**Kick-off: sealed AC servo motor, 58 mm frame**

A defence procurement agency is tendering for small AC servo motors to drive hatches and sensor mounts on vehicles and outdoor masts. They are hosed down, stand in water and freeze, and must hold their load when the supply fails. The framework calls for 3,000 a year.

**Performance.** 1.37 N m continuous at stall, 4.77 N m peak, 8,000 rpm and 0.89 kW rated, bolted to an aluminium plate 250 mm square and 6 mm thick in air at 40 °C. With the power off, the motor must hold 1.4 N m at standstill.

**Existing drives.** They run from 480 V AC with a 640 V DC bus. They read a two-pole resolver and a PTC winding sensor, and supply 24 V, less 10% at worst, for a holding brake.

**Existing machines.** The flange is 58 mm square with a 40 j6 pilot, 2.5 mm high. Four M4 x 12 bolts on a 63 mm circle go in from the motor's side. The shaft end is plain, 9 k6, and reaches 20 mm from the flange face, with an M3 centre hole. The cables arrive from the flange side and end in MIL-DTL-38999 series III plugs, shell size 11: one six-way for power, one thirteen-way for feedback.

**Room.** At most 225 mm behind the flange face, 75 mm above the axis and 60 mm wide, as the machine's pocket is. Mass at most 2.5 kg.

**Shaft loads.** 150 N across the middle of the shaft end, and 600 N along it for short times. Bearings must last 15,000 h at 3,000 rpm under 150 N across and 200 N along.

**Environment.** IP67, with the shaft seal in place. Starts at -45 °C.

**Service.** A depot must be able to change the brake and the resolver without drawing the shaft or touching the winding.

# The design

**What the pocket leaves**

The pocket fixes the width, so torque has to come from length. In 225 mm I need a seal, two bearings, the active iron, a brake and a resolver. I line them up in that order, with the rear bearing between iron and brake. The brake could also sit ahead of the winding, in much the same length, but it would then come out only after the shaft. Behind the rear bearing, it and the resolver are reached by taking off one cover.

The two receptacles have flanges of 26.2 mm. Side by side at 29 mm they take 55.2 mm, which fits. One above the other, the upper flange would end 92.9 mm over the axis (50.8 + 29 + 13.1), against a limit of 75. So they go side by side in a hood at the rear, facing forward.

**Torque across 0.4 mm of air**

A 51 mm stator leaves 3.5 mm of housing at the flats. I choose nine teeth and six poles, a 27.5 mm bore, a 26.7 mm rotor and a 76 mm stack. At stall the rotor surface carries 1.37 / (2π × 0.01335² × 0.076) = 16 kPa, and 56 kPa at peak.

Separate teeth could be wound fuller, but then nine joints would decide how round the bore is, round a gap of 0.4 mm. I take closed rings and wind them with a needle, which costs a 1.6 mm way between coils. Each coil has 68 turns of 0.4 mm wire. Three in series use 37.5 m, or 5.2 Ω a phase. I estimate 0.69 N m per ampere hot, so 2 A at stall and, with saturation, 7.4 A at peak. The hot copper loses 3 × 2² × 5.2 × 1.5 = 94 W at stall. That is 16 A/mm² in the wire, so the winding needs a solid path for its heat: the housing is shrunk on, and epoxy fills the slots and the nose. The flange then passes much of it to the machine.

Full speed means 400 Hz, so the stator sheet is 0.35 mm thick. Cogging repeats every 20°. Four rotor packs, stepped by 5° each, cancel most of it. One rotor sheet with four key notches makes all four packs.

**Shaft and bearings**

The 9 mm end sees 16 × 4.77 / (π × 0.009³) = 33 MPa at peak torque, and 32 × 150 × 0.007 / (π × 0.009³) = 15 MPa from 150 N across. Together, and doubled for the fillet, that is about 119 MPa, easy for hardenable 420 stainless: even soft, it bears some 260 in fatigue. The seal land needs the hardness and the weather needs the stainless.

The front bearing, a 6002, is located both ways. The rear one, a 6000, floats against a wave washer of 29 N/mm pressed by 0.8 mm, so 23 N, and under 35 N over all tolerances. An inward 600 N goes through the shaft's circlip, whose groove wall of 14.9 mm² sees 40 MPa, and into the housing's shoulder. Outward, it goes through the housing's circlip groove at about 7 MPa.

With 150 N at the middle of the shaft end, the front bearing carries 150 × 147 / 125.5 = 176 N. With 200 N along the shaft, its equivalent load is 0.46 × 176 + 1.42 × 200 = 365 N. A rating of 5.85 kN then gives about 22,900 h at 3,000 rpm. If the 200 N pull outward, the wave washer adds up to 35 N: 0.46 × 176 + 1.38 × 235 = 405 N, which leaves (5850 / 405)³ / 0.18 = 16,700 h. A 6002 of 5.6 kN with a washer of 40 N would carry 412 N and last only about 14,000 h, so the parts list calls for the higher rating and the softer washer. A steady 600 N would cut the life to some 2,200 h, so it stays a short-time load.

**Brake and resolver behind one cover**

Six springs of 31 N press a disc with two linings at 13.3 mm mean radius. At a friction of 0.35 that holds 186 × 2 × 0.0133 × 0.35 = 1.73 N m. The disc slides on a square hub keyed to the shaft.

The resolver could be bolted to the back of the brake, but its running gap is 0.3 mm and a bought brake promises no such accuracy. A separate aluminium carrier stands over the brake on four legs, centred in the end bell's bore, with 0.5 mm to the brake all round. Three clamps let the resolver be turned to the winding's zero. Hub, sleeve and resolver rotor are clamped by one M6 nut through a disc spring, which keeps the load when the sleeve shrinks more than the shaft in the cold.

**Water and leads**

The lip seal's open side faces out, so washdown presses the lip on. It runs at 6.3 m/s at full speed. An O-ring of 1.5 mm, squeezed to 1.2, closes each end of the end bell. The bell's and the hood's screws lie outside their seals. The cover's four lie inside, so they get bonded washers.

Phases, earth and brake use all six power pins; resolver and thermistors use eight feedback pins. The stator's leads are cut to length and end at sockets on ledges in the bell's neck, so none can reach the shaft. The rear leads pass over the bearing through a window and end in latching plugs.

**How the pieces are made**

The housing's outline is nearly constant, which suggests an extruded tube. But the flange and front bearing seat would then be a separate piece, with another joint to seal and align. At 3,000 a year I die-cast housing, end bell and cover in A380, with draft, even walls and stock only on the machined faces. The bolt reliefs lie between the flange and the wider barrel, so the housing's die needs four side slides. The hood is milled from 6061, as both its sealing faces and all its holes would need cutting anyway. Laminations are stamped, and the winding's end caps are moulded in PPS. Shaft, hub, sleeve and carrier are turned. Joint faces stay free of paint, which earths housing, cover and hood through the end bell.

**Order of assembly**

The stator is wound, fitted with its connection board, shrunk in and potted flange down round a plain 27.5 mm mandrel, which the front bearing's shoulder also fits. The front bearing goes in from the flange, the finished rotor from behind, then the end bell. The hood is wired on the bench, plugged in and screwed down. Brake, carrier and resolver follow, then the cover, the shaft seal and the rating plate.

**Check against the brief**

- 1.37 N m and 0.89 kW continuous: to be tested. The temperature on the stated plate is the main risk. At standstill one phase can carry 2 × √2 = 2.8 A and lose 62 of the 94 W, so its temperature must be worked out before release.
- 4.77 N m peak: to be tested. 7.4 A is close to the power pins' 7.5 A, and at standstill one pin can carry 7.4 × √2 = 10.5 A: the makers of receptacle and phase plug must say for how long.
- 8,000 rpm: to be tested. I estimate 370 V between lines, against 640 / √2 = 452 V from the bus.
- Drive interface: signals and brake supply match. Receptacle and phase plug are rated at 600 V, and the bus is 640 V DC, so their makers must confirm it.
- Holding 1.4 N m: to be tested; 1.73 by calculation. It fails if friction drops below 0.28. The brake holds at standstill only. A hatch may be moving, with someone under it, when the supply fails, and against 1.4 N m the brake has only 1.73 - 1.4 = 0.33 N m left to slow it, less once it slides. So any hatch that can fall on someone needs a second brake: the motor's manual must demand it, and the buyer must still be asked to fit it. Holding a load that is already moving is missed for now: before release, the brake's maker must rate it for stops from 8,000 rpm, and the brake in the model has no such rating.
- Brake release at 21.6 V: to be tested. I estimate a hot pull of 214 N against 186 N of springs, a thin margin. Wear widens the 0.15 mm gap, so the supplier must also state the widest at which it releases. The brake's outline must also be confirmed by its supplier.
- Flange, shaft end and plugs: met, with a 58 mm flange, 40 j6 pilot 2.5 high, 63 mm circle, 9 k6 end reaching 20 with an M3 hole, and size 11 shells of six and thirteen pins. As it goes in, an M4 x 12 with its head reaches 22.5 mm back, and the reliefs run to 23.
- Room: met, with 200 mm behind the face, 66.3 above the axis over the screw heads, and 58.3 wide over the rating plate, plus paint.
- Mass: 2.17 kg estimated, so met; to be weighed.
- Shaft loads: met by calculation.
- 15,000 h: met by calculation for rolling fatigue, with about 22,900 h when the 200 N push inward and 16,700 h when they pull outward. This needs the 6002 rated at 5.85 kN. The grease's life at the bearings' temperature isn't shown; it must be worked out with their maker.
- IP67 and a start at -45 °C: to be tested. The bearing grease is chosen for -54 °C.
- Service: met. With the cover off, both come out to the rear. The resolver must then be set to the winding's zero again.
- 3,000 a year: the processes suit it; not costed.

design.py (build123d, millimetres) builds the pieces and their assembly, and ends with product, the parts list, where each made piece names the folder of its shop programs. Its other words: bodies: what moves as one, the first standing still; joins: how the copies of a body hold; joints: a tree, each at 0 in the pose drawn; flexible: thin and springy; stops: copies that meet at the end of a range; springs: their two ends; cables: drawn only; order: each copy with the way it comes from, and how far; show: about six seconds of the product at work; stands: false if it is held, hung or bolted down; mounted: what a wall, door or bench holds; in_place: wound, tied or threaded where it sits; yearly: how many are made in a year; spec: the ratings, loads, sizes and flows of such a product; drives: what moves each axis; tools: tool points with their payload. Part 1 of 3:

FILE: design.py
"""Sealed AC servo motor, 58 mm frame, with holding brake and resolver.

Most pieces have Z along the motor's axis, toward the rear, and Y up.
Sizes ending in _Z are stations, measured back from the flange face.
"""
import math
from collections import namedtuple

from build123d import *


# ---- Frame and mounting face (IEC 60072 flange: pilot 40 j6, four holes on PCD 63)
FRAME = 58
HALF = FRAME / 2
FLANGE_T, FLANGE_EDGE, FLANGE_DROP = 6.3, 0.3, 0.4  # its top and bottom fall toward the face
FLANGE_CORNER_D = 74
PILOT_D, PILOT_H = 40, 2.5
MOUNT_PCD, MOUNT_HOLE = 63, 4.8
LEAD_IN = 0.5
DRAFT = 1.5

# ---- Housing
HOUSING_L = 124
EAR = 17  # half the width of a flat
GROOVE_FLARE, GROOVE_R, EAR_R = 5, 2, 1
BARREL_D = 59
BARREL_Z = 23  # the bolt reliefs end here
CAST_R = 1
FRONT_WALL, BOSS_D, BOSS_Z = 5, 38.4, 19  # bearing boss
NOSE_ROOM_D, NOSE_ROOM_Z = 47.4, 20.5  # cored room round the boss
FRONT_SHOULDER_D = 27.5  # as the stator's bore, so that one plain mandrel seals both for potting
END_TURN_ROOM_D = 49
UNDERCUT_D, UNDERCUT_W = 51.6, 0.9  # at the stator's shoulder

# ---- Spigots and O-rings, the same at both ends of the end bell
SPIGOT_D, SPIGOT_L, SPIGOT_PLAY = 52, 4.8, 0.05
SOCKET_L = 5.2
O_RING_BORE, O_RING_CORD = 49.5, 1.5
O_GROOVE_D, O_GROOVE_W, O_GROOVE_AT = 49.6, 2, 1.2
O_LEAD, O_LEAD_L = 0.4, 1

# ---- End bell (lengths from its front face)
BELL_L = 27
BELL_FLANGE_T, PAD_L, PAD_Y, BELL_FOOT_H = 3, 23, 30.5, 7
POCKET_X, POCKET_LOW, POCKET_HIGH, POCKET_R = 21.3, 10.6, 24.2, 4
BELL_SCREW = (26, 14.3)  # behind the bell's front flange, with 0.7 round its head
DRIVER_NOTCH = 4  # lets a straight key reach the screw
BELL_DOWEL = (13.5, 25.8)
BELL_ROOM_D, WEB_FRONT, WEB_BACK = 45.6, 17, 22
BELL_BOSS_D, BELL_BOSS_FRONT = 33, 8.5
BELL_BEVEL, BELL_BEVEL_L = 1.5, 3  # on the boss's nose: the phase socket passes between it and the neck's front wall
BRAKE_ROOM_D, BRAKE_PILOT_D = 47.2, 20  # the room's wall centres the resolver's carrier
NECK_W, NECK_FRONT, NECK_BACK, NECK_FLOOR, NECK_R = 35, 5, 18, 18.5, 1.2  # lead way up to the box
NECK_DRAFT = 1.5 * DRAFT
NECK_LAND_X, NECK_LAND_T = -12.5, 1.5  # a land on its front wall seats the stator's sockets and closes the dowel's hole
LINK_SEAT_Y, LINK_SEAT_Z, LINK_SEAT_PLAY = 24.5, 5.6, 0.4  # ledge and back of the sockets' seats
WINDOW_W, WINDOW_LOW, WINDOW_D, WINDOW_Y, ANCHOR_L = 19, 18.9, 46, 21, 2.5  # lead way past the rear bearing
EARTH_X, EARTH_BOSS_D = -16, 7.5
CORING_X, CORING_W, CORING_L, CORING_R, CORING_DEPTH = 11.4, 7, 21, 2, 4
PAD_THREAD, PAD_DRILL = 8, 9
BOX_MIDDLE = PAD_L / 2

# ---- Rear cover
COVER_Z, COVER_L = HOUSING_L + BELL_L, 49
COVER_D, COVER_TAPER = 57.2, 0.9
RIB_HALF, RIB_HALF_BACK, RIB_FLANK = 10.3, 8.7, 35
COVER_EDGE, COVER_SEAM = 0.5, 0.4
COVER_ROOM_D, COVER_ROOM_DRAFT, COVER_END = 51.4, 1.4, 2
COVER_PCD, COVER_BOSS_D, COVER_BOSS_H = 43.6, 11.5, 7.2
COVER_SEAT_D, COVER_SEAT_DEPTH = 8, 4.6
COVER_DOWEL = (26.8, 8.4)

# ---- Terminal box (heights from its foot, lengths from its front face)
BOX_Z, BOX_TOP = 114, 64.5
BOX_H = BOX_TOP - PAD_Y
BOX_OVERHANG = HOUSING_L - BOX_Z
BOX_L = BOX_OVERHANG + PAD_L
BOX_CHIN, BOX_STEP = 5.5, 1.5
BOX_EDGE = 0.3
BOX_ROOM_W, BOX_ROOM_L, BOX_ROOM_R, BOX_ROOF = 40, 14, 5.5, 4
BOX_SCREW_X, BOX_SCREW_PITCH = 26, 17
GASKET_W, GASKET_T, GASKET_RECESS, GASKET_PLAY = 3, 2, 1.55, 0.1  # in a recess of the pad; sheet of +-0.2 is squeezed 0.2 to 0.7
GASKET_Y = PAD_Y - GASKET_RECESS

# ---- Receptacles: MIL-DTL-38999 series III, wall mount, shell size 11
PLUG_X, PLUG_Y = 14.5, 50.8
PLUG_FLANGE, PLUG_FLANGE_T, PLUG_FLANGE_R, PLUG_HOLES, PLUG_HOLE = 26.2, 2.5, 2, 20.62, 3.25
PLUG_L, PLUG_BARREL_D, PLUG_BORE = 20.8, 18.4, 15
PLUG_THREAD_D, PLUG_ROOT_D, PLUG_PITCH, PLUG_STARTS, PLUG_THREAD_L = 19.05, 17.6, 2.54, 3, 9.5
PLUG_COLLAR_D, PLUG_COLLAR_L = 20.2, 3
POWER_KEYS, SIGNAL_KEYS = (0, 95, 141, 208, 236), (0, 113, 156, 182, 292)  # positions N and A: neither plug enters the other's shell
PLUG_TAIL_D, PLUG_TAIL_L, PLUG_PANEL_HOLE = 15, 8, 15.2
PLUG_GASKET_T, PLUG_GASKET_GAP = 0.8, 0.65
INSERT_D, INSERT_FACE, PIN_L = 12.6, 16, 4.5
POWER_PIN_R, SIGNAL_PIN_R, SIGNAL_INNER_R = 3.4, 4, 1.5  # inserts 11-98 and 11-35
POWER_PIN, SIGNAL_PIN = (1, 1.9), (0.76, 1.2)  # pin and crimp barrel, sizes 20 and 22D
GROMMET_L = 5  # the insert seals round each wire for this length behind its contact

# ---- Shaft, seal and bearings (shaft end 9 k6, reaching 20 from the flange face, centre hole DIN 332 D M3)
SHAFT_D, SHAFT_OUT, SHAFT_FILLET = 9, 20, 1
SHOULDER_Z = -PILOT_H - 0.5  # a hub that is seated here turns clear of the pilot
CENTRE_D, CENTRE_THREAD, CENTRE_DRILL = 5, 9, 12
LAND_D, SEAL_D, SEAL_W, SEAL_Z, SEAL_RIBS = 15, 32, 7, -2.2, 12
SEAL_FLOOR, SEAL_RIM_D, SEAL_LIP_D = 3.4, 28.4, 18.6
FRONT_BEARING, REAR_BEARING = (15, 32, 9), (10, 26, 8)  # 6002 and 6000
BEARING_GRIP, BEARING_FLOAT, LAND_UNDER = 0.01, 0.03, 0.05  # seats m5, rear bore F7; the bearing slips over the land
FRONT_BEARING_Z = 7
REAR_BEARING_Z = HOUSING_L + 9
BORE_CLIP_T, BORE_GROOVE_D, BORE_GROOVE_W = 1.2, 33.7, 1.3  # DIN 472
SHAFT_CLIP_T, SHAFT_GROOVE_D, SHAFT_GROOVE_W = 1, 14.3, 1.1  # DIN 471
SHIM_T, BORE_SHIM, SHAFT_SHIM, SHIM_PLAY = 0.3, (22, 32), (15, 21), 0.1  # DIN 988, picked at assembly to leave no end float
SHIM_Z = FRONT_BEARING_Z - SHIM_T
BORE_GROOVE_Z, SHAFT_GROOVE_Z = SHIM_Z - BORE_CLIP_T, SHIM_Z - SHAFT_CLIP_T  # each clip bears on its groove's front wall
WAVE_OD, WAVE_ID, WAVE_T, WAVE_H, WAVE_GAP = 25.6, 20.4, 0.25, 1.9, 1.6
WAVE_FREE = 2.4  # 29 N/mm, so 15 to 32 N over the stack of tolerances; the front bearing's life allows 35
COLLAR_D, CORE_SEAT_D, NECK_D = 18, 15, 12.5
SLIP, CLOSE_SLIP = 0.02, 0.01
TAIL_BORE = 9.52  # 3/8 inch, as the resolver's rotor
TAIL_D = TAIL_BORE - CLOSE_SLIP
NUT_THREAD, NUT_PITCH, NUT_H, NUT_AF = 6, 1, 3, 10  # ISO 4035
CONE_OD, CONE_ID, CONE_T, CONE_FREE, CONE_GAP = 12.5, 6.2, 0.7, 1, 0.78  # disc spring DIN 2093 A: 650 N, of which -54 C takes 50
RELIEF_D, RELIEF_W, TAIL_CENTRE_D = 4.5, 2, 2.5
KEY_W, KEY_L, CORE_KEY_L, KEY_DEPTH, HUB_KEY_DEPTH, KEY_GRIP = 3, 8, 36, 1.8, 1.4, 0.02  # DIN 6885, keyway P9

# ---- Stator
STACK_Z, SHEET_T, SHEETS = 29.5, 0.35, 217  # thin sheet, for 400 Hz at full speed
STACK_L = SHEETS * SHEET_T
STACK_END_Z = STACK_Z + STACK_L
STATOR_D, STATOR_BORE, STATOR_SHRINK = 51, FRONT_SHOULDER_D, 0.06
TEETH, FIRST_TOOTH = 9, 20
TOOTH_W, SHOE_W, SHOE_BACK, SLOT_FLOOR = 5.2, 7.2, 14.65, 21.8
SLOT_R, SHOE_R = 0.5, 0.3
PEG_AT, PEG_D, PEG_L, PEG_GRIP, WELD_NOTCH = 22.6, 1.5, 2, 0.06, 1.6
LINER_T, LINER_SHOE_LEG, LINER_LAP = 0.25, 4.5, 2.4  # each liner laps this far over both insulators
LINER_L = STACK_L + 2 * LINER_LAP
COIL_IN, COIL_OUT, COIL_CORE = SHOE_BACK + LINER_T, SLOT_FLOOR - LINER_T, TOOTH_W / 2 + LINER_T
COIL_GAP = 1.6  # the way of the winding needle
COIL_SET_BACK = 0.8  # from the liner's free edge
CAP_D, CAP_FRONT, CAP_BASE_H, CAP_H, CAP_DRAFT, CAP_PIN_D = 48.4, 13.85, 2.5, 8.6, 1, 1.2
SADDLE_R, CHEEK_W, CHEEK_H = 1.2, 8.4, 5.7
TAIL_AT, TAIL_SPREAD, TAIL_WIRE_D, TAIL_OVER = 20.3, 7.5, 0.45, 0.6  # a coil starts at +7.5 degrees and ends at -7.5
BOARD_Z, BOARD_D, BOARD_BORE, BOARD_T = STACK_END_Z + CAP_H, 49, 28.5, 1.6
TAIL_HOLE, LEAD_HOLE, LEAD_SPREAD, BOARD_PLAY = 0.7, 1.2, 14, 0.2
POTTING_END_Z = BOARD_Z + BOARD_T + 2.1
THERMISTOR_D, THERMISTOR_L, THERMISTOR_AT, THERMISTOR_LINK_D = 2.5, 5, 16.2, 1.2  # a bead on an end turn of each phase
RISER_D, RISER_ANGLE = 1.9, 115  # its two leads

# ---- Rotor
POLES, ROWS = 6, 4
CORE_SHEET_T, PACK_SHEETS = 0.5, 38
ROW_L = PACK_SHEETS * CORE_SHEET_T
CORE_L = ROWS * ROW_L
COG_PITCH = 360 / math.lcm(TEETH, POLES)
SKEWS = [(row - (ROWS - 1) / 2) * COG_PITCH / ROWS for row in range(ROWS)]  # steps of 5 degrees: the rows' cogging cancels
NOTCHES = [corner - skew for corner, skew in zip((30, 150, 210, 330), SKEWS)]  # each pack is keyed by another notch, which sets its skew
NOTCH_PLAY = 0.05
ROTOR_D, BAND_T, CORE_AF, CORE_GRIP = 26.7, 0.2, 20.6, 0.02
MAGNET_D = ROTOR_D - 2 * BAND_T
MAGNET_W, MAGNET_CROWN_R, MAGNET_EDGE, MAGNET_GAP = 10.4, 11, 0.3, 0.1
RIB_H, RIB_R = 0.8, 0.25  # the ribs between which the magnets lie
PLATE_T, PLATE_GRIP = 3, 0.04
CORE_KEYS_Z = [STACK_Z + CORE_L / 4, STACK_Z + 3 * CORE_L / 4]

# ---- Holding brake (lengths from its mounting face)
# Six springs of 31 N on two linings of 13.3 mean radius hold 1.7 N m at a friction of 0.35; the hot coil pulls 214 N at 21.6 V
BRAKE_Z = HOUSING_L + WEB_BACK
BRAKE_D, BRAKE_L, BRAKE_PCD, BRAKE_HOLE, BRAKE_HEAD_D, BRAKE_HEAD_DEPTH = 40, 27, 35, 3.2, 6, 3
BRAKE_PLATE_T, ARMATURE_T, BRAKE_GAP = 2.5, 3, 0.15
DISC_T, DISC_D, LINING_ID, LINING_T = 3, 30, 23, 0.4
BRAKE_BORE, BRAKE_OPENING, BRAKE_PILOT_L, BRAKE_SLEEVE_D, ARMATURE_STEP = 13.5, 18.4, 1.5, 4.6, 0.8
BRAKE_COIL_ID, BRAKE_COIL_OD, BRAKE_COIL_L = 22, 30, 14.8
BRAKE_SPRING_D, BRAKE_SPRING_WIRE, BRAKE_SPRING_DEPTH = 3.6, 0.7, 12
BRAKE_FLAT, BRAKE_SOCKET_ANGLE, BRAKE_SOCKET_AT = 19.8, 65, 17
POLE_FACE = BRAKE_PLATE_T + DISC_T + ARMATURE_T + BRAKE_GAP
HUB_Z = REAR_BEARING_Z + REAR_BEARING[2]
HUB_L, HUB_NOSE_L, HUB_NOSE_D, HUB_D, HUB_AF = 10.7, 5.5, 14.4, 17.4, 14.4

# ---- Resolver, its sleeve, and its carrier, which stands over the brake on four legs in the bell's bore
CARRIER_D, CARRIER_T, CARRIER_BORE, CARRIER_FLAT, CARRIER_CONE = 49, 2.5, 30, 19.9, 20
LEG_L, LEG_ID, LEG_LOW, LEG_HIGH = BRAKE_L + 0.5, BRAKE_D + 1, 5, 13.3
CARRIER_DOWEL, CARRIER_PASS, CARRIER_THREAD, CARRIER_DRILL = (20.1, -9), 3.6, 8.5, 10
RESOLVER_Z = BRAKE_Z + LEG_L + CARRIER_T
RESOLVER_D, RESOLVER_BODY_D, RESOLVER_L, RESOLVER_FLANGE_T = 37, 35, 16, 3
RESOLVER_BORE, RESOLVER_ROTOR_D = 20.6, 20
CARRIER_H = LEG_L + CARRIER_T + RESOLVER_FLANGE_T - 0.15  # lower than the resolver's flange, so that the clamps bear on that
CLAMP_PCD, CLAMP_D, CLAMP_T, CLAMP_THREAD, CLAMP_DRILL = 41.4, 6, 1.2, 5.4, 6.2
SLEEVE_D, SLEEVE_BORE, SLEEVE_L = 12.5, 9.6, RESOLVER_Z - HUB_Z - HUB_L
RESOLVER_END_Z = RESOLVER_Z + RESOLVER_L
SHAFT_END_Z = RESOLVER_END_Z + 5
TAIL_KEYS_Z = [HUB_Z + HUB_L / 2, RESOLVER_Z + RESOLVER_L / 2]

# ---- Small parts
M3_CLEAR, M3_THREAD, M3_DRILL = 3.4, 6, 8
DOWEL_D, DOWEL_L, DOWEL_IN, DOWEL_SLIP, DOWEL_DRILL = 2, 8, 4.5, 2.1, 5.5
SEAL_WASHER_BORE, SEAL_WASHER_D, SEAL_WASHER_T = 3.6, 7.5, 1
LUG_T, LUG_BARREL_D, LUG_END, LOCK_WASHER_T = 0.75, 3.3, 9, 0.8
LABEL_L, LABEL_W, LABEL_T, LABEL_R, LABEL_Z = 50, 24, 0.3, 2, 65
POWER_WIRE, BRAKE_WIRE, SIGNAL_WIRE = 1.4, 1.1, 0.9  # AWG 20, 24 and 26, over their PTFE
PITCH = {2: 0.4, 3: 0.5}

# ---- Inner plugs and sockets
Link = namedtuple("Link", "count pitch height wall depth lead")
PHASE_LINK = Link(count=3, pitch=4, height=4, wall=0.8, depth=6, lead=POWER_WIRE)
PAIR_LINK = Link(count=2, pitch=2, height=2.4, wall=0.5, depth=4, lead=BRAKE_WIRE)
RESOLVER_LINK = Link(count=6, pitch=1.27, height=1.9, wall=0.5, depth=4, lead=SIGNAL_WIRE)
LINK_OUT, LINK_BACK, LINK_PLAY, BARB_H, BARB_L = 3, 3.5, 0.06, 0.35, 1.2
PHASE_LINK_X, SENSOR_LINK_X, BRAKE_LEAD_X = 4, -7.5, 5.5


def polar(radius, angle):
    return radius * math.cos(math.radians(angle)), radius * math.sin(math.radians(angle))


def circle_of(diameter, count, first=0):
    return [polar(diameter / 2, first + 360 * i / count) for i in range(count)]


def corners(x, y):
    return [(x, y), (-x, y), (-x, -y), (x, -y)]


def tan(angle):
    return math.tan(math.radians(angle))


def ways(link, middle=0):
    """Where a plug's leads lie across it."""
    return [middle + link.pitch * ((link.count - 1) / 2 - i) for i in range(link.count)]


# ---- Hole patterns
MOUNT_HOLES = circle_of(MOUNT_PCD, 4, 45)
BELL_SCREWS = corners(*BELL_SCREW)
COVER_SCREWS = circle_of(COVER_PCD, 4, 45)
BRAKE_SCREWS = circle_of(BRAKE_PCD, 3, 30)
BRAKE_SPRINGS = circle_of(BRAKE_PCD, 3, 70) + circle_of(BRAKE_PCD, 3, 110)
CARRIER_SCREWS = circle_of(COVER_PCD, 2)
CLAMP_SCREWS = circle_of(CLAMP_PCD, 3, 30)
BOX_SCREWS = corners(BOX_SCREW_X, BOX_SCREW_PITCH / 2)  # across and along, from the middle of the pad
BOX_DOWELS = [(BOX_SCREW_X, 0), (-BOX_SCREW_X, 0)]
PLUG_SCREWS = corners(PLUG_HOLES / 2, PLUG_HOLES / 2)
POWER_PINS = circle_of(2 * POWER_PIN_R, 6)
SIGNAL_PINS = circle_of(2 * SIGNAL_PIN_R, 10) + circle_of(2 * SIGNAL_INNER_R, 3, 90)
TOOTH_ANGLES = [FIRST_TOOTH + 360 * i / TEETH for i in range(TEETH)]
CAP_PINS = circle_of(2 * PEG_AT, 3, FIRST_TOOTH)
COIL_TAILS = [polar(TAIL_AT, a + side * TAIL_SPREAD) for a in TOOTH_ANGLES for side in (1, -1)]
LEAD_PADS = [polar(TAIL_AT, a + LEAD_SPREAD) for a in TOOTH_ANGLES[:3]]
RISER = polar(THERMISTOR_AT, RISER_ANGLE)
BRAKE_LEADS, RESOLVER_LEADS = ways(PAIR_LINK, BRAKE_LEAD_X), ways(RESOLVER_LINK)  # across, in the window
FOOT = (Align.CENTER, Align.CENTER, Align.MIN)
HANG = (Align.CENTER, Align.CENTER, Align.MAX)
FACING_UP, FLIPPED = Rot(-90, 0, 0), Rot(180, 0, 0)


# ---- Sketches and cutters that several pieces use
def half_section(*points, rounds=()):
    """Half of a round piece's section, through (radius, z) points; rounds: (point, radius)."""
    with BuildSketch() as section:
        with BuildLine():
            Polyline(*points, close=True)
        make_face()
        for point, radius in rounds:
            fillet(section.vertices().sort_by_distance((*point, 0))[0], radius)
    return Plane.XZ * section.sketch


def ring_section(bore, outside, z0, z1, edge=0):
    """Half section of a ring, with its four edges chamfered."""
    a, b = bore / 2, outside / 2
    if not edge:
        return half_section((a, z0), (b, z0), (b, z1), (a, z1))
    return half_section((a, z0 + edge), (a + edge, z0), (b - edge, z0), (b, z0 + edge),
                        (b, z1 - edge), (b - edge, z1), (a + edge, z1), (a, z1 - edge))


def tapped_hole(d, thread, drill):
    """A tapped hole, down from z = 0, that ends in the drill's point."""
    core = (d - PITCH[d]) / 2
    with BuildPart() as hole:
        revolve(half_section((0, 0), (d / 2, 0), (d / 2, -thread), (core, -thread), (core, -drill), (0, -drill - core / tan(59))))
    return hole.part


def upright(x, y, z):
    """A place on a face that looks up."""
    return Location((x, y, z), (-90, 0, 0))


def forward(x, y, z):
    """A place on a face that looks toward the flange."""
    return Location((x, y, z), (180, 0, 0))


def body_outline(barrel=True):
    """The body's section: four flats with a flared groove at each corner, which the barrel partly fills."""
    root = (EAR + HALF * tan(GROOVE_FLARE)) / (1 + tan(GROOVE_FLARE))
    quarter = [(HALF, EAR), (root, root), (EAR, HALF)]
    points = [p for c, s in ((1, 0), (0, 1), (-1, 0), (0, -1)) for p in [(c * x - s * y, s * x + c * y) for x, y in quarter]]
    with BuildSketch() as outline:
        if barrel:
            Circle(BARREL_D / 2)
            Rectangle(FRAME, FRAME, mode=Mode.INTERSECT)
        Polygon(*points, align=None)
        fillet([v for v in outline.vertices() if max(abs(v.X), abs(v.Y)) < HALF - 1], CAST_R if barrel else GROOVE_R)
        fillet([v for v in outline.vertices() if math.hypot(v.X, v.Y) > HALF + 3], EAR_R)
    return outline.sketch


def cover_skin(z0, z1):
    """The cover's outside between two stations: a cone with four tapered ribs."""
    def rib(z):
        top = HALF - z * tan(COVER_TAPER)
        half = RIB_HALF + (RIB_HALF_BACK - RIB_HALF) * z / COVER_L
        depth = 5
        foot = half + depth * tan(RIB_FLANK)
        return Face(Wire.make_polygon([(top, -half, z), (top, half, z), (top - depth, foot, z), (top - depth, -foot, z)]))

    one_rib = Solid.make_loft([rib(z0).outer_wire(), rib(z1).outer_wire()], ruled=True)
    with BuildPart() as skin:
        with Locations((0, 0, z0)):
            Cone(COVER_D / 2 - z0 * tan(COVER_TAPER), COVER_D / 2 - z1 * tan(COVER_TAPER), z1 - z0, align=FOOT)
        with PolarLocations(0, 4):
            add(one_rib)
    return skin.part


# ---- Housing
def housing_skin(front=0, back=HOUSING_L):
    """The housing's outside as cast, from the flange face to the rear face."""
    reach, low = FLANGE_CORNER_D / 2, HALF - FLANGE_DROP * (1 - front / FLANGE_T)
    with BuildPart() as flange:
        with BuildSketch(Plane.YZ):
            Polygon((-low, front), (low, front), (HALF, FLANGE_T), (HALF, BARREL_Z), (-HALF, BARREL_Z), (-HALF, FLANGE_T), align=None)
        extrude(amount=HALF, both=True)
        revolve(half_section((0, front), (reach, front), (reach, FLANGE_T), (0, FLANGE_T + reach * tan(DRAFT))), mode=Mode.INTERSECT)
    with BuildPart() as barrel:
        extrude(Plane.XY.offset(FLANGE_T) * body_outline(), back - FLANGE_T)
        revolve(half_section((0, BARREL_Z - HALF * tan(DRAFT)), (reach, BARREL_Z + (reach - HALF) * tan(DRAFT)), (reach, back), (0, back)), mode=Mode.INTERSECT)
    with BuildPart() as skin:
        add(flange.part)
        extrude(Plane.XY.offset(FLANGE_T) * body_outline(barrel=False), BARREL_Z)
        add(barrel.part)
    return skin.part


def nose_room():
    """(radius, z) points of the cored room round the front bearing's boss, from the boss outward."""
    boss = BOSS_D / 2 + (BOSS_Z - FRONT_WALL) * tan(DRAFT)
    wall = NOSE_ROOM_D / 2 - (NOSE_ROOM_Z - FRONT_WALL) * tan(DRAFT)
    return [(BOSS_D / 2, BOSS_Z), (boss, FRONT_WALL), (wall, FRONT_WALL), (NOSE_ROOM_D / 2, NOSE_ROOM_Z)]


def socket_mouth(z, way):
    """(radius, z) points of an O-ring socket whose mouth is at z and which runs along way, from its floor out."""
    r = SPIGOT_D / 2
    return [(r, z + way * SOCKET_L), (r, z + way * O_LEAD_L), (r + O_LEAD, z)]


def make_housing():
    seat, bearing_back = SEAL_D / 2, FRONT_BEARING_Z + FRONT_BEARING[2]
    room = nose_room()
    with BuildPart() as housing:
        add(housing_skin())
        chamfer(housing.faces().sort_by(Axis.Z)[0].edges(), FLANGE_EDGE)
        revolve(half_section((0, -PILOT_H), (PILOT_D / 2 - 0.3, -PILOT_H), (PILOT_D / 2, 0.3 - PILOT_H), (PILOT_D / 2, 0), (0, 0)))
        # seal and bearing seat, shoulder, cored room, stator seat and O-ring socket
        revolve(half_section(
            (0, -PILOT_H), (seat + 0.3, -PILOT_H), (seat, 0.8 - PILOT_H), (seat, bearing_back),
            (FRONT_SHOULDER_D / 2, bearing_back), (FRONT_SHOULDER_D / 2, BOSS_Z), *room,
            (END_TURN_ROOM_D / 2, NOSE_ROOM_Z), (END_TURN_ROOM_D / 2, STACK_Z), (STATOR_D / 2, STACK_Z),
            (STATOR_D / 2, HOUSING_L - SOCKET_L - O_LEAD_L), *socket_mouth(HOUSING_L, -1), (0, HOUSING_L),
            rounds=[(p, CAST_R) for p in room[:3]]), mode=Mode.SUBTRACT)
        revolve(ring_section(SEAL_D - 1, BORE_GROOVE_D, BORE_GROOVE_Z, BORE_GROOVE_Z + BORE_GROOVE_W), mode=Mode.SUBTRACT)
        revolve(ring_section(END_TURN_ROOM_D, UNDERCUT_D, STACK_Z, STACK_Z + UNDERCUT_W), mode=Mode.SUBTRACT)
        with Locations(*MOUNT_HOLES):
            Cylinder(MOUNT_HOLE / 2, FLANGE_T + 1, align=FOOT, mode=Mode.SUBTRACT)
            Cone(MOUNT_HOLE / 2 + 0.3, MOUNT_HOLE / 2, 0.3, align=FOOT, mode=Mode.SUBTRACT)
        with Locations(*[(x, y, HOUSING_L) for x, y in BELL_SCREWS]):
            add(tapped_hole(3, M3_THREAD + 2, M3_DRILL + 2), mode=Mode.SUBTRACT)
        with Locations((*BELL_DOWEL, HOUSING_L)):
            Cylinder(DOWEL_D / 2, DOWEL_DRILL, align=HANG, mode=Mode.SUBTRACT)
    return housing.part


# ---- End bell
def side_pocket(upper):
    """The scoop in the bell's +X side that takes a screw head; the lower one is open below."""
    out, flare = HALF + 2, (HALF + 2 - POCKET_X) * tan(DRAFT)
    if upper:
        points = [(POCKET_X, POCKET_LOW + flare), (out, POCKET_LOW), (out, POCKET_HIGH), (POCKET_X, POCKET_HIGH - flare)]
    else:
        points = [(POCKET_X, -POCKET_LOW - flare), (POCKET_X, -HALF), (out, -HALF), (out, -POCKET_LOW)]
    with BuildPart() as pocket:
        with BuildSketch(Plane.XY.offset(BELL_FLANGE_T)) as scoop:
            Polygon(*points, align=None)
            fillet([v for v in scoop.vertices() if v.X < HALF and v.Y > -HALF + 1], POCKET_R)
        extrude(amount=PAD_L - BELL_FLANGE_T)
    return pocket.part


def bell_skin(front=0, back=BELL_L, pad=PAD_Y):
    """The end bell's outside as cast: the housing's section with a pad on top, running out in the cover's section."""
    with BuildPart() as rear_flange:
        with Locations((0, 0, BELL_L)):
            add(cover_skin(PAD_L - BELL_L, BELL_L))
        with Locations((0, 0, PAD_L)):
            Box(FRAME, FRAME, back - PAD_L, align=FOOT, mode=Mode.INTERSECT)
    with BuildPart() as skin:
        extrude(Plane.XY.offset(front) * body_outline(), PAD_L - front)
        with Locations((0, 0, front)):
            Box(FRAME, pad, PAD_L - front, align=(Align.CENTER, Align.MIN, Align.MIN))
        for upper in (True, False):
            pocket = side_pocket(upper)
            add([pocket, pocket.mirror(Plane.YZ)], mode=Mode.SUBTRACT)
        add(rear_flange.part)
        with BuildSketch(Plane.XY.offset(PAD_L)):  # the bottom flat runs on to the rear face
            add(body_outline(barrel=False))
            with Locations((0, -HALF)):
                Rectangle(FRAME, 2 * BELL_FOOT_H, mode=Mode.INTERSECT)
        extrude(amount=back - PAD_L)
        with BuildSketch(Plane(upright(0, -HALF, BELL_L / 2))):  # the two heavy corners are cored from below
            with Locations((CORING_X, 0), (-CORING_X, 0)):
                RectangleRounded(CORING_W, CORING_L, CORING_R)
        extrude(amount=CORING_DEPTH, taper=2 * DRAFT, mode=Mode.SUBTRACT)
    return skin.part


def bell_room():
    """(radius, z) points of the cored room round the rear bearing's boss, from the wall inward."""
    wall = BELL_ROOM_D / 2 - WEB_FRONT * tan(DRAFT)
    boss = BELL_BOSS_D / 2 + (WEB_FRONT - BELL_BOSS_FRONT) * tan(2 * DRAFT)
    bevel = [(BELL_BOSS_D / 2 + BELL_BEVEL_L * tan(2 * DRAFT), BELL_BOSS_FRONT + BELL_BEVEL_L), (BELL_BOSS_D / 2 - BELL_BEVEL, BELL_BOSS_FRONT)]
    return [(BELL_ROOM_D / 2 + SPIGOT_L * tan(DRAFT), -SPIGOT_L), (wall, WEB_FRONT), (boss, WEB_FRONT), *bevel]


def lead_neck(top=PAD_Y):
    """The cored way from the bell's room up through the pad, beside the earth screw's boss, with a seat for each of the stator's sockets."""
    with BuildPart() as neck:
        with BuildSketch(Plane(upright(0, NECK_FLOOR, (NECK_FRONT + NECK_BACK) / 2))) as way:
            Rectangle(NECK_W, NECK_BACK - NECK_FRONT)
            with Locations((EARTH_X - EARTH_BOSS_D / 2, 0)):
                SlotCenterToCenter(EARTH_BOSS_D, EARTH_BOSS_D, mode=Mode.SUBTRACT)
            with Locations((NECK_LAND_X, (NECK_BACK - NECK_FRONT) / 2)):
                RectangleRounded(NECK_W, 2 * NECK_LAND_T, CAST_R, align=(Align.MIN, Align.CENTER), mode=Mode.SUBTRACT)
            fillet([v for v in way.vertices() if abs(v.X) > -EARTH_X + 1], NECK_R)
        extrude(amount=top - NECK_FLOOR, taper=-NECK_DRAFT)
        for link, x in ((PHASE_LINK, PHASE_LINK_X), (PAIR_LINK, SENSOR_LINK_X)):
            with BuildSketch(Plane(upright(x, LINK_SEAT_Y, LINK_SEAT_Z))):
                Rectangle(link_width(link) + LINK_SEAT_PLAY, NECK_LAND_T, align=(Align.CENTER, Align.MAX))
            extrude(amount=top - LINK_SEAT_Y, taper=-NECK_DRAFT)
    return neck.part


def lead_window(top=WEB_BACK):
    """The cored way through the web, above the brake."""
    with BuildPart() as window:
        with BuildSketch(Plane.XY.offset(top)) as way:
            Circle(WINDOW_D / 2)
            with Locations((0, WINDOW_LOW)):
                Rectangle(WINDOW_W, HALF, align=(Align.CENTER, Align.MIN), mode=Mode.INTERSECT)
            fillet(way.vertices(), CAST_R)
        extrude(amount=NECK_BACK - 0.5 - top, taper=DRAFT * 1.5)
    return window.part


def spigot(z, way):
    """(radius, z) points of a spigot with its O-ring groove, from its root at z along way to its tip."""
    r, groove = (SPIGOT_D - SPIGOT_PLAY) / 2, O_GROOVE_D / 2
    steps = [(r, 0), (r, O_GROOVE_AT), (groove, O_GROOVE_AT), (groove, O_GROOVE_AT + O_GROOVE_W),
             (r, O_GROOVE_AT + O_GROOVE_W), (r, SPIGOT_L - LEAD_IN), (r - LEAD_IN, SPIGOT_L)]
    return [(radius, z + way * along) for radius, along in steps]


def make_end_bell():
    seat = (REAR_BEARING[1] + BEARING_FLOAT) / 2
    floor = REAR_BEARING_Z - HOUSING_L + REAR_BEARING[2] + WAVE_GAP
    room = bell_room()
    with BuildPart() as bell:
        add(bell_skin())
        revolve(half_section((0, 0), *spigot(0, -1), (0, -SPIGOT_L)))
        revolve(half_section((0, BELL_L), *spigot(BELL_L, 1), (0, BELL_L + SPIGOT_L)))
        # cored room, bearing seat, brake pilot and brake room
        revolve(half_section(
            (0, -SPIGOT_L), *room, (seat + LEAD_IN, BELL_BOSS_FRONT), (seat, BELL_BOSS_FRONT + LEAD_IN), (seat, floor),
            (BRAKE_PILOT_D / 2, floor), (BRAKE_PILOT_D / 2, WEB_BACK), (BRAKE_ROOM_D / 2, WEB_BACK),
            (BRAKE_ROOM_D / 2, BELL_L + SPIGOT_L - 0.3), (BRAKE_ROOM_D / 2 + 0.3, BELL_L + SPIGOT_L), (0, BELL_L + SPIGOT_L),
            rounds=[(p, CAST_R) for p in room[1:3]]), mode=Mode.SUBTRACT)
        add([lead_neck(), lead_window()], mode=Mode.SUBTRACT)
        with BuildSketch(Plane(upright(0, GASKET_Y, BOX_MIDDLE))):  # the gasket's recess
            RectangleRounded(*box_room(GASKET_W + GASKET_PLAY))
        extrude(amount=GASKET_RECESS, mode=Mode.SUBTRACT)
        with Locations(*BELL_SCREWS):
            Cylinder(M3_CLEAR / 2, BELL_FLANGE_T, align=FOOT, mode=Mode.SUBTRACT)
            with Locations((0, 0, BELL_L)):  # notches for the driver
                Cylinder(DRIVER_NOTCH / 2, BELL_L - PAD_L, align=HANG, mode=Mode.SUBTRACT)
        with Locations(BELL_DOWEL):
            Cylinder(DOWEL_SLIP / 2, DOWEL_IN, align=FOOT, mode=Mode.SUBTRACT)
        with Locations((*COVER_DOWEL, BELL_L), (*CARRIER_DOWEL, WEB_BACK)):
            Cylinder(DOWEL_D / 2, DOWEL_DRILL, align=HANG, mode=Mode.SUBTRACT)
        with Locations(*[(x, y, WEB_BACK) for x, y in BRAKE_SCREWS + COVER_SCREWS]):
            add(tapped_hole(3, M3_THREAD + 0.5, M3_DRILL), mode=Mode.SUBTRACT)
        with Locations(*[(x, y, WEB_BACK) for x, y in CARRIER_SCREWS]):
            add(tapped_hole(3, CARRIER_THREAD, CARRIER_DRILL), mode=Mode.SUBTRACT)
        with Locations(*[upright(x, PAD_Y, BOX_MIDDLE + z) for x, z in BOX_SCREWS], upright(EARTH_X, GASKET_Y, BOX_MIDDLE)):
            add(tapped_hole(3, PAD_THREAD, PAD_DRILL), mode=Mode.SUBTRACT)
        with Locations(*[upright(x, PAD_Y, BOX_MIDDLE + z) for x, z in BOX_DOWELS]):
            Cylinder(DOWEL_D / 2, DOWEL_DRILL, align=HANG, mode=Mode.SUBTRACT)
    return bell.part


def make_lead_anchor():
    """A plug of silicone in the window: it holds the leads off the edges and takes their pull."""
    with BuildPart() as anchor:
        add(lead_window())
        split(bisect_by=Plane.XY.offset(WEB_BACK - ANCHOR_L), keep=Keep.TOP)
        for d, leads in ((BRAKE_WIRE, BRAKE_LEADS), (SIGNAL_WIRE, RESOLVER_LEADS)):
            with Locations(*[(x, WINDOW_Y, WEB_BACK) for x in leads]):
                Cylinder(d / 2, ANCHOR_L, align=HANG, mode=Mode.SUBTRACT)
    return anchor.part


# ---- Rear cover
def cover_shell(front=0):
    """The cover as cast: an even cup with four screw bosses under its end."""
    inside_end = COVER_L - COVER_END
    end = (COVER_ROOM_D / 2 - inside_end * tan(COVER_ROOM_DRAFT), inside_end)
    with BuildPart() as shell:
        add(cover_skin(front, COVER_L))
        chamfer(shell.faces().sort_by(Axis.Z)[-1].edges(), COVER_EDGE)
        revolve(half_section((0, front), (COVER_ROOM_D / 2 - front * tan(COVER_ROOM_DRAFT), front), end, (0, inside_end),
                             rounds=[(end, 1.5 * CAST_R)]), mode=Mode.SUBTRACT)
        with Locations(*[(x, y, COVER_L - COVER_BOSS_H) for x, y in COVER_SCREWS]):
            Cone(COVER_BOSS_D / 2 - 0.3, COVER_BOSS_D / 2, COVER_BOSS_H - COVER_END + 0.5, align=FOOT)
        fillet(shell.edges(Select.NEW), CAST_R / 2)
    return shell.part


def make_rear_cover():
    with BuildPart() as cover:
        add(cover_shell())
        chamfer(cover.faces().sort_by(Axis.Z)[0].outer_wire().edges(), COVER_SEAM)
        revolve(half_section((0, SOCKET_L), *socket_mouth(0, 1), (0, 0)), mode=Mode.SUBTRACT)
        with Locations(*[(x, y, COVER_L) for x, y in COVER_SCREWS]):
            Cylinder(M3_CLEAR / 2, COVER_BOSS_H, align=HANG, mode=Mode.SUBTRACT)
            Cylinder(COVER_SEAT_D / 2, COVER_SEAT_DEPTH, align=HANG, mode=Mode.SUBTRACT)
        with Locations(COVER_DOWEL):
            Cylinder(DOWEL_SLIP / 2, DOWEL_IN, align=FOOT, mode=Mode.SUBTRACT)
    return cover.part


# ---- Terminal box: one hood, open at its foot. It stands on the bell's bare pad, which earths it and limits the gasket's squeeze.
def box_room(margin=0):
    """Width, length and corner radius of the lead room, with a margin all round."""
    return BOX_ROOM_W + 2 * margin, BOX_ROOM_L + 2 * margin, BOX_ROOM_R + margin


def make_terminal_box():
    middle, plug_y = BOX_OVERHANG + BOX_MIDDLE, PLUG_Y - PAD_Y
    side = [(0, BOX_OVERHANG), (0, BOX_L), (BOX_H, BOX_L), (BOX_H, 0), (BOX_CHIN, 0), (BOX_STEP, BOX_OVERHANG)]
    with BuildPart() as box:
        with BuildSketch(Plane.YZ):
            Polygon(*side, align=None)
        extrude(amount=HALF, both=True)
        foot, *_, top = box.faces().sort_by(Axis.Y)
        chamfer(foot.edges() + top.edges(), BOX_EDGE)
        with BuildSketch(Plane(upright(0, 0, middle))):
            RectangleRounded(*box_room())
        extrude(amount=BOX_H - BOX_ROOF, mode=Mode.SUBTRACT)
        with Locations((PLUG_X, plug_y), (-PLUG_X, plug_y)):
            Cylinder(PLUG_PANEL_HOLE / 2, middle - BOX_ROOM_L / 2 + BOX_ROOM_R, align=FOOT, mode=Mode.SUBTRACT)
            with Locations(*[forward(x, y, 0) for x, y in PLUG_SCREWS]):
                add(tapped_hole(3, M3_THREAD, M3_DRILL - 0.5), mode=Mode.SUBTRACT)
        with Locations(*[upright(x, 0, middle + z) for x, z in BOX_SCREWS]):
            Cylinder(M3_CLEAR / 2, BOX_H, align=FOOT, mode=Mode.SUBTRACT)
        with Locations(*[upright(x, 0, middle + z) for x, z in BOX_DOWELS]):
            Cylinder(DOWEL_SLIP / 2, DOWEL_IN, align=FOOT, mode=Mode.SUBTRACT)
    return box.part


def make_box_gasket():
    with BuildPart() as gasket:
        with BuildSketch():
            RectangleRounded(*box_room(GASKET_W))
            RectangleRounded(*box_room(), mode=Mode.SUBTRACT)
        extrude(amount=GASKET_T)
    return gasket.part


def make_rating_plate():
    with BuildPart() as plate:
        with BuildSketch():
            RectangleRounded(LABEL_L, LABEL_W, LABEL_R)
        extrude(amount=LABEL_T)
    return plate.part


# ---- Shaft and what turns with it
def shaft_steps():
    """(diameter, from, to) of each length of the shaft, front to rear."""
    shoulder = FRONT_BEARING_Z + FRONT_BEARING[2]
    core_front, core_back = STACK_Z - PLATE_T, STACK_Z + CORE_L + PLATE_T + LEAD_IN
    thread = RESOLVER_END_Z - LEAD_IN
    ends = [(SHAFT_D, SHOULDER_Z), (LAND_D - LAND_UNDER, SHAFT_GROOVE_Z + SHAFT_GROOVE_W / 2), (FRONT_BEARING[0] + BEARING_GRIP, shoulder),
            (COLLAR_D, core_front), (CORE_SEAT_D, core_back), (NECK_D, REAR_BEARING_Z), (REAR_BEARING[0] + BEARING_GRIP, HUB_Z - 0.3),
            (TAIL_D, thread - RELIEF_W), (RELIEF_D, thread), (NUT_THREAD, SHAFT_END_Z)]
    starts = [-SHAFT_OUT] + [z for _, z in ends]
    return [(d, start, end) for (d, end), start in zip(ends, starts)]


def keyways():
    """(floor, middle, length) of each keyway: two under the core, one under the brake's hub, one under the resolver."""
    return [(d / 2 - KEY_DEPTH, z, length) for d, stations, length in ((CORE_SEAT_D, CORE_KEYS_Z, CORE_KEY_L), (TAIL_D, TAIL_KEYS_Z, KEY_L)) for z in stations]


def make_shaft():
    end, land, seat, collar, core, neck, journal, tail, relief, thread = [(d / 2, a, b) for d, a, b in shaft_steps()]
    points = [(0, end[1])]
    for (r, a, b), before, after in [(end, LEAD_IN, 0), (land, 0.3, 0), (seat, 0, 0), (collar, 0, 0), (core, 0, LEAD_IN), (neck, 0, 0),
                                     (journal, 0, 0), (tail, 0, 0), (relief, 0, 0), (thread, 0, 0.7)]:
        points += [(r - before, a), (r, a + before)] if before else [(r, a)]
        points += [(r, b - after), (r - after, b)] if after else [(r, b)]
    with BuildPart() as shaft:
        revolve(half_section(*points, (0, SHAFT_END_Z), rounds=[((end[0], end[2]), SHAFT_FILLET)]))
        revolve(ring_section(SHAFT_GROOVE_D, COLLAR_D, SHAFT_GROOVE_Z, SHAFT_GROOVE_Z + SHAFT_GROOVE_W), mode=Mode.SUBTRACT)
        with Locations(forward(0, 0, -SHAFT_OUT)):
            add(tapped_hole(3, CENTRE_THREAD, CENTRE_DRILL), mode=Mode.SUBTRACT)
            Cone(0, CENTRE_D / 2, CENTRE_D / 2 / tan(30), align=HANG, mode=Mode.SUBTRACT)
        with Locations((0, 0, SHAFT_END_Z)):
            Cone(0, TAIL_CENTRE_D / 2, TAIL_CENTRE_D / 2 / tan(30), align=HANG, mode=Mode.SUBTRACT)
        for floor, z, length in keyways():
            with BuildSketch(Plane(upright(0, floor, z))):
                SlotOverall(length, KEY_W - KEY_GRIP, rotation=90)
            extrude(amount=KEY_W, mode=Mode.SUBTRACT)
    return shaft.part


def core_outline():
    """The corners of a rotor sheet: six pockets for the magnets, with a rib between each two."""
    floor, top, side = CORE_AF / 2, CORE_AF / 2 + RIB_H, (MAGNET_W + MAGNET_GAP) / 2
    pocket = [(top, -side), (floor, -side), (floor, side), (top, side)]
    return [(c * x - s * y, s * x + c * y) for c, s in circle_of(2, POLES) for x, y in pocket]


def make_rotor_lamination():
    """Coated with bonding varnish, and baked into packs."""
    with BuildPart() as lamination:
        with BuildSketch() as flat:
            Polygon(*core_outline(), align=None)
            fillet(flat.vertices(), RIB_R)
            Circle((CORE_SEAT_D - CORE_GRIP) / 2, mode=Mode.SUBTRACT)
            with Locations(*[Rot(0, 0, angle) for angle in NOTCHES]):
                RectangleRounded(CORE_SEAT_D / 2 + HUB_KEY_DEPTH, KEY_W + NOTCH_PLAY, RIB_R, align=(Align.MIN, Align.CENTER), mode=Mode.SUBTRACT)
        extrude(amount=CORE_SHEET_T)
    return lamination.part


def make_magnet():
    """Its crown is rounder than the rotor, so that the gap widens toward its edges and the field is near a sine."""
    with BuildPart() as magnet:
        with BuildSketch() as section:
            with Locations((MAGNET_D / 2 - MAGNET_CROWN_R, 0)):
                Circle(MAGNET_CROWN_R)
            with Locations((CORE_AF / 2, 0)):
                Rectangle(MAGNET_D, MAGNET_W, align=(Align.MIN, Align.CENTER), mode=Mode.INTERSECT)
            chamfer(section.vertices().group_by(Axis.X)[0], MAGNET_EDGE)
        extrude(amount=ROW_L - MAGNET_GAP)
    return magnet.part


def make_magnet_band():
    with BuildPart() as band:
        revolve(ring_section(MAGNET_D, ROTOR_D, 0, CORE_L))
    return band.part


def make_balance_plate():
    with BuildPart() as plate:
        revolve(ring_section(CORE_SEAT_D - PLATE_GRIP, MAGNET_D, 0, PLATE_T, 0.3))
    return plate.part


def make_brake_hub():
    with BuildPart() as hub:
        revolve(half_section((0, HUB_NOSE_L), (HUB_D / 2, HUB_NOSE_L), (HUB_D / 2, HUB_L - LEAD_IN), (HUB_D / 2 - LEAD_IN, HUB_L), (0, HUB_L)))
        Box(HUB_AF, HUB_AF, HUB_L, align=FOOT, mode=Mode.INTERSECT)  # the square that drives the disc
        Cylinder(HUB_NOSE_D / 2 - 0.2, HUB_NOSE_L, align=FOOT)
        revolve(half_section((0, 0), (TAIL_BORE / 2 + 0.3, 0), (TAIL_BORE / 2, 0.3), (TAIL_BORE / 2, HUB_L), (0, HUB_L)), mode=Mode.SUBTRACT)
        Box(TAIL_BORE / 2 + HUB_KEY_DEPTH, KEY_W + SLIP, HUB_L, align=(Align.MIN, Align.CENTER, Align.MIN), mode=Mode.SUBTRACT)
    return hub.part


def make_spacer_sleeve():
    with BuildPart() as sleeve:
        revolve(ring_section(SLEEVE_BORE, SLEEVE_D, 0, SLEEVE_L, 0.3))
    return sleeve.part


# ---- Stator
def stator_outline(bore=STATOR_BORE):
    """A closed ring of nine teeth, wound by a needle through the slot openings."""
    with BuildSketch() as flat:
        Circle((STATOR_D + STATOR_SHRINK) / 2)
        RegularPolygon(SLOT_FLOOR, TEETH, major_radius=False, rotation=180 / TEETH, mode=Mode.SUBTRACT)
        with PolarLocations(SHOE_BACK, TEETH):
            Rectangle(SLOT_FLOOR - SHOE_BACK + 1, TOOTH_W, align=(Align.MIN, Align.CENTER))
            Rectangle(2, SHOE_W, align=(Align.MAX, Align.CENTER))
        Circle(bore / 2, mode=Mode.SUBTRACT)
        radius = lambda v: math.hypot(v.X, v.Y)
        tip = math.hypot(SHOE_BACK, SHOE_W / 2)
        tips = [v for v in flat.vertices() if abs(radius(v) - tip) < 0.01]
        roots = [v for v in flat.vertices() if SHOE_BACK < radius(v) < STATOR_D / 2 - 1 and abs(radius(v) - tip) > 0.01]
        fillet(roots, SLOT_R)
        fillet(tips, SHOE_R)
    return flat.sketch


def make_stator_lamination():
    with BuildPart() as lamination:
        with BuildSketch():
            add(stator_outline())
            with PolarLocations(PEG_AT, TEETH):
                Circle(PEG_D / 2, mode=Mode.SUBTRACT)
            with PolarLocations(STATOR_D / 2, 3):  # the stack is welded in these notches
                Circle(WELD_NOTCH / 2, mode=Mode.SUBTRACT)
        extrude(amount=SHEET_T)
    return lamination.part


def slot_outline(inset):
    """The slot beside the first tooth, that far inside the iron, as far as the liner's two free edges."""
    shoe, flank, floor = SHOE_BACK + inset, TOOTH_W / 2 + inset, SLOT_FLOOR - inset
    side = [(shoe, LINER_SHOE_LEG), (shoe, flank), (floor, flank)]
    c, s = polar(1, 360 / TEETH)
    return [*side, (floor, floor * tan(180 / TEETH)), *[(c * x + s * y, s * x - c * y) for x, y in side[::-1]]]


def make_slot_liner():
    """One sleeve round the whole slot, open only for the needle."""
    outer, inner = slot_outline(0), slot_outline(LINER_T)
    with BuildPart() as liner:
        with BuildSketch() as section:
            Polygon(*outer, *inner[::-1], align=None)
            for points, radius in ((outer, SLOT_R), (inner, SLOT_R - LINER_T)):
                fillet([section.vertices().sort_by_distance((*p, 0))[0] for p in points[1:-1]], radius)
        extrude(amount=LINER_L / 2, both=True)
    return liner.part


def make_tooth_insulator():
    """An end cap for all nine teeth. Its base carries the slots on for the liners to lap over; above it a ledge keeps them in."""
    wall_h = CAP_H - CAP_BASE_H
    with BuildPart() as tooth:  # the saddle under an end turn, and its inner cheek
        with BuildSketch(Plane.YZ.offset(COIL_IN - LINER_T)):
            with Locations((0, CAP_BASE_H)):
                SlotOverall(2 * COIL_CORE, 2 * SADDLE_R)
                Rectangle(2 * COIL_CORE, SADDLE_R, align=(Align.CENTER, Align.MAX), mode=Mode.SUBTRACT)
        extrude(amount=SLOT_FLOOR - SHOE_BACK)
        with BuildSketch(Plane.XY.offset(CAP_BASE_H)):
            with Locations((CAP_FRONT, 0)):
                Rectangle(COIL_IN - CAP_FRONT, CHEEK_W, align=(Align.MIN, Align.CENTER))
        extrude(amount=CHEEK_H - CAP_BASE_H, taper=CAP_DRAFT)
    with BuildPart() as cap:
        with Locations((0, 0, CAP_BASE_H)):
            Cone(CAP_D / 2, CAP_D / 2 - wall_h * tan(CAP_DRAFT), wall_h, align=FOOT)
        with BuildSketch(Plane.XY.offset(CAP_H)):
            RegularPolygon(COIL_OUT + wall_h * tan(CAP_DRAFT), TEETH, major_radius=False, rotation=180 / TEETH)
        extrude(amount=-wall_h, taper=CAP_DRAFT, mode=Mode.SUBTRACT)
        with BuildSketch():
            add(stator_outline())
            Circle(CAP_D / 2, mode=Mode.INTERSECT)
            RegularPolygon(CAP_FRONT, TEETH, major_radius=False, rotation=180 / TEETH, mode=Mode.SUBTRACT)
        extrude(amount=CAP_BASE_H)
        with PolarLocations(0, TEETH):
            add(tooth.part)
        with PolarLocations(PEG_AT, len(CAP_PINS)):  # pegs into the stack, and pins for the board
            Cylinder((PEG_D + PEG_GRIP) / 2, PEG_L, align=HANG)
            with Locations((0, 0, CAP_H)):
                Cylinder(CAP_PIN_D / 2, BOARD_T, align=FOOT)
        ends = cap.edges().filter_by(GeomType.CIRCLE).group_by(Axis.Z)
        chamfer(ends[0] + ends[-1], 0.2)
    return cap.part


def coil_height(radius):
    """How far the winding stands from the middle of its tooth, at that radius."""
    return radius * tan(180 / TEETH) - COIL_GAP / 2


def end_turn_top(radius):
    """How far the winding stands over the stack's end, at that radius."""
    return CAP_BASE_H + SADDLE_R + coil_height(radius) - COIL_CORE

def winding(margin=0):
    """The envelope of a coil's turns; a margin widens it into the insulation round it."""
    inner, outer, core, full = COIL_IN - margin, COIL_OUT + margin, COIL_CORE - margin, COIL_IN + COIL_SET_BACK
    straight, half = COIL_CORE - SADDLE_R, STACK_L / 2 + CAP_BASE_H
    with BuildSketch() as side:
        Polygon((inner, core), (outer, core), (outer, coil_height(outer)), (full, coil_height(full)), (inner, LINER_SHOE_LEG - COIL_SET_BACK), align=None)
        if not margin:
            fillet(side.vertices().group_by(Axis.Y)[0], SLOT_R - LINER_T)
    corner = Axis((0, straight, half), (1, 0, 0))
    section = side.sketch.face().translate((0, 0, half))
    with BuildPart() as turns:
        extrude(section, half, dir=(0, 0, -1))
        revolve(section, corner, 90)
        extrude(section.rotate(corner, 90), straight, dir=(0, -1, 0))
        mirror(about=Plane.XZ)
        mirror(about=Plane.XY)
    return turns.part


def make_coil():
    """68 turns of 0.4 wire, which fill 44% of their envelope; both tails rise through the connection board. z = 0 is the stack's middle."""
    root = end_turn_top(TAIL_AT) - 1
    with BuildPart() as coil:
        add(winding())
        with Locations(*[(*polar(TAIL_AT, side * TAIL_SPREAD), STACK_L / 2 + root) for side in (1, -1)]):
            Cylinder(TAIL_WIRE_D / 2, CAP_H + BOARD_T + TAIL_OVER - root, align=FOOT)
    return coil.part


def make_thermistor():
    """Three beads in series, one on an end turn of each phase. z = 0 is the stack's end."""
    z = end_turn_top(THERMISTOR_AT) + (THERMISTOR_D / 2 - 0.03) / math.cos(math.pi / TEETH)  # bedded in the turns
    with BuildPart() as bead:
        Cylinder(THERMISTOR_D / 2, THERMISTOR_L, rotation=(90, 0, 0))
        chamfer(bead.edges().filter_by(GeomType.CIRCLE), 0.3)
    with BuildPart() as triplet:
        with BuildSketch(Plane.XZ.rotated((0, 0, FIRST_TOOTH))):
            with Locations((THERMISTOR_AT, z)):
                Circle(THERMISTOR_LINK_D / 2)
        revolve(revolution_arc=RISER_ANGLE - FIRST_TOOTH)
        with Locations(*[Location((*polar(THERMISTOR_AT, a), z), (0, 0, a)) for a in TOOTH_ANGLES[:3]]):
            add(bead.part)
        with Locations((*RISER, z - RISER_D / 2)):
            Cylinder(RISER_D / 2, POTTING_END_Z - STACK_END_Z - z + RISER_D / 2, align=FOOT)
    return triplet.part


def make_connection_board():
    """Joins the coils in series and in star, each phase on a layer of its own, and takes the three leads."""
    with BuildPart() as board:
        with BuildSketch():
            Circle(BOARD_D / 2)
            Circle(BOARD_BORE / 2, mode=Mode.SUBTRACT)
            for d, holes in ((TAIL_HOLE, COIL_TAILS), (LEAD_HOLE, LEAD_PADS), (CAP_PIN_D + BOARD_PLAY, CAP_PINS), (RISER_D + BOARD_PLAY, [RISER])):
                with Locations(*holes):
                    Circle(d / 2, mode=Mode.SUBTRACT)
        extrude(amount=BOARD_T)
    return board.part


def make_potting():
    """Poured flange down round a plain mandrel: it fills the housing's nose and the slots, and covers the board and every joint."""
    room, mandrel, middle = nose_room(), STATOR_BORE / 2, (STACK_Z + STACK_END_Z) / 2
    cap, turns = make_tooth_insulator(), winding(LINER_T / 2)
    with BuildPart() as potting:
        revolve(half_section((mandrel, BOSS_Z), *room, (END_TURN_ROOM_D / 2, NOSE_ROOM_Z), (END_TURN_ROOM_D / 2, STACK_END_Z), (STATOR_D / 2, STACK_END_Z),
                             (STATOR_D / 2, POTTING_END_Z), (mandrel, POTTING_END_Z), rounds=[(p, CAST_R) for p in room[:3]]))
        with BuildSketch(Plane.XY.offset(STACK_Z)):
            add(stator_outline(STATOR_BORE - 0.5), rotation=FIRST_TOOTH)
        extrude(amount=STACK_L, mode=Mode.SUBTRACT)
        with Locations(Location((0, 0, STACK_Z), (0, 0, FIRST_TOOTH)) * FLIPPED, Location((0, 0, STACK_END_Z), (0, 0, FIRST_TOOTH))):
            add(cap, mode=Mode.SUBTRACT)
        with BuildSketch(Plane.XY.offset(middle)):  # the liners, out to the ledges
            with PolarLocations(0, TEETH, FIRST_TOOTH):
                Polygon(*slot_outline(0), *slot_outline(LINER_T)[::-1], align=None)
        extrude(amount=STACK_L / 2 + CAP_BASE_H, both=True, mode=Mode.SUBTRACT)
        with Locations((0, 0, middle)):
            with PolarLocations(0, TEETH, FIRST_TOOTH):
                add(turns, mode=Mode.SUBTRACT)
        with Locations((0, 0, STACK_END_Z)):
            add(make_thermistor(), mode=Mode.SUBTRACT)
        revolve(ring_section(BOARD_BORE, BOARD_D, BOARD_Z, BOARD_Z + BOARD_T), mode=Mode.SUBTRACT)
        with Locations(*[(x, y, BOARD_Z + BOARD_T + TAIL_OVER) for x, y in COIL_TAILS]):
            Cylinder(TAIL_WIRE_D / 2, CAP_H - CHEEK_H + BOARD_T + TAIL_OVER, align=HANG, mode=Mode.SUBTRACT)
        with Locations(*[(x, y, BOARD_Z + BOARD_T) for x, y in LEAD_PADS]):
            Cylinder(POWER_WIRE / 2, POTTING_END_Z - BOARD_Z, align=FOOT, mode=Mode.SUBTRACT)
    return potting.part


# ---- Bearings, rings and seals
def bearing_ring(sizes, race, outer):
    bore, outside, width = sizes
    with BuildPart() as ring:
        balls = Location((0, 0, width / 2)) * Torus((bore + outside) / 4, 0.26 * width, mode=Mode.PRIVATE)
        if outer:  # with the row of balls and both rubber seals
            revolve(ring_section(outside - 5, outside, 0, width, 0.3))
            revolve(ring_section(race + 0.6, outside - 4, 0.4, width - 0.4))
            add(balls)
        else:
            revolve(ring_section(bore, race, 0, width, 0.3))
            add(balls, mode=Mode.SUBTRACT)
    return ring.part


def make_front_bearing_inner():
    return bearing_ring(FRONT_BEARING, 20.4, outer=False)


def make_front_bearing_outer():
    return bearing_ring(FRONT_BEARING, 20.4, outer=True)


def make_rear_bearing_inner():
    return bearing_ring(REAR_BEARING, 15.1, outer=False)


def make_rear_bearing_outer():
    return bearing_ring(REAR_BEARING, 15.1, outer=True)


def make_bore_circlip():
    lug, width, hole, gap = 5.4, 3.2, 2.5, 6.6
    outer = BORE_GROOVE_D / 2
    reach, across = outer - lug + hole, gap / 2 + hole
    turn = math.asin(across / reach)
    with BuildPart() as ring:
        with BuildSketch() as flat:
            Circle(outer + width)
            with Locations((0, -0.2 * width)):
                Circle(outer - 0.8 * width, mode=Mode.SUBTRACT)  # off centre: the ring thins toward its lugs
            with Locations(Location((0, 0, 0), (0, 0, math.degrees(turn)))):
                with Locations((-gap / 4, -outer)):
                    Rectangle(2 * hole + gap / 2, 2 * lug)
            mirror(about=Plane.YZ)
            Circle(outer, mode=Mode.INTERSECT)
            Rectangle(gap, 2 * outer, align=(Align.CENTER, Align.MAX), mode=Mode.SUBTRACT)
            fillet(flat.vertices(), 0.2 * width)
            with Locations(*[(side * across, -reach * math.cos(turn)) for side in (-1, 1)]):
                Circle(hole / 2, mode=Mode.SUBTRACT)  # for the pliers
        extrude(amount=BORE_CLIP_T)
    return ring.part
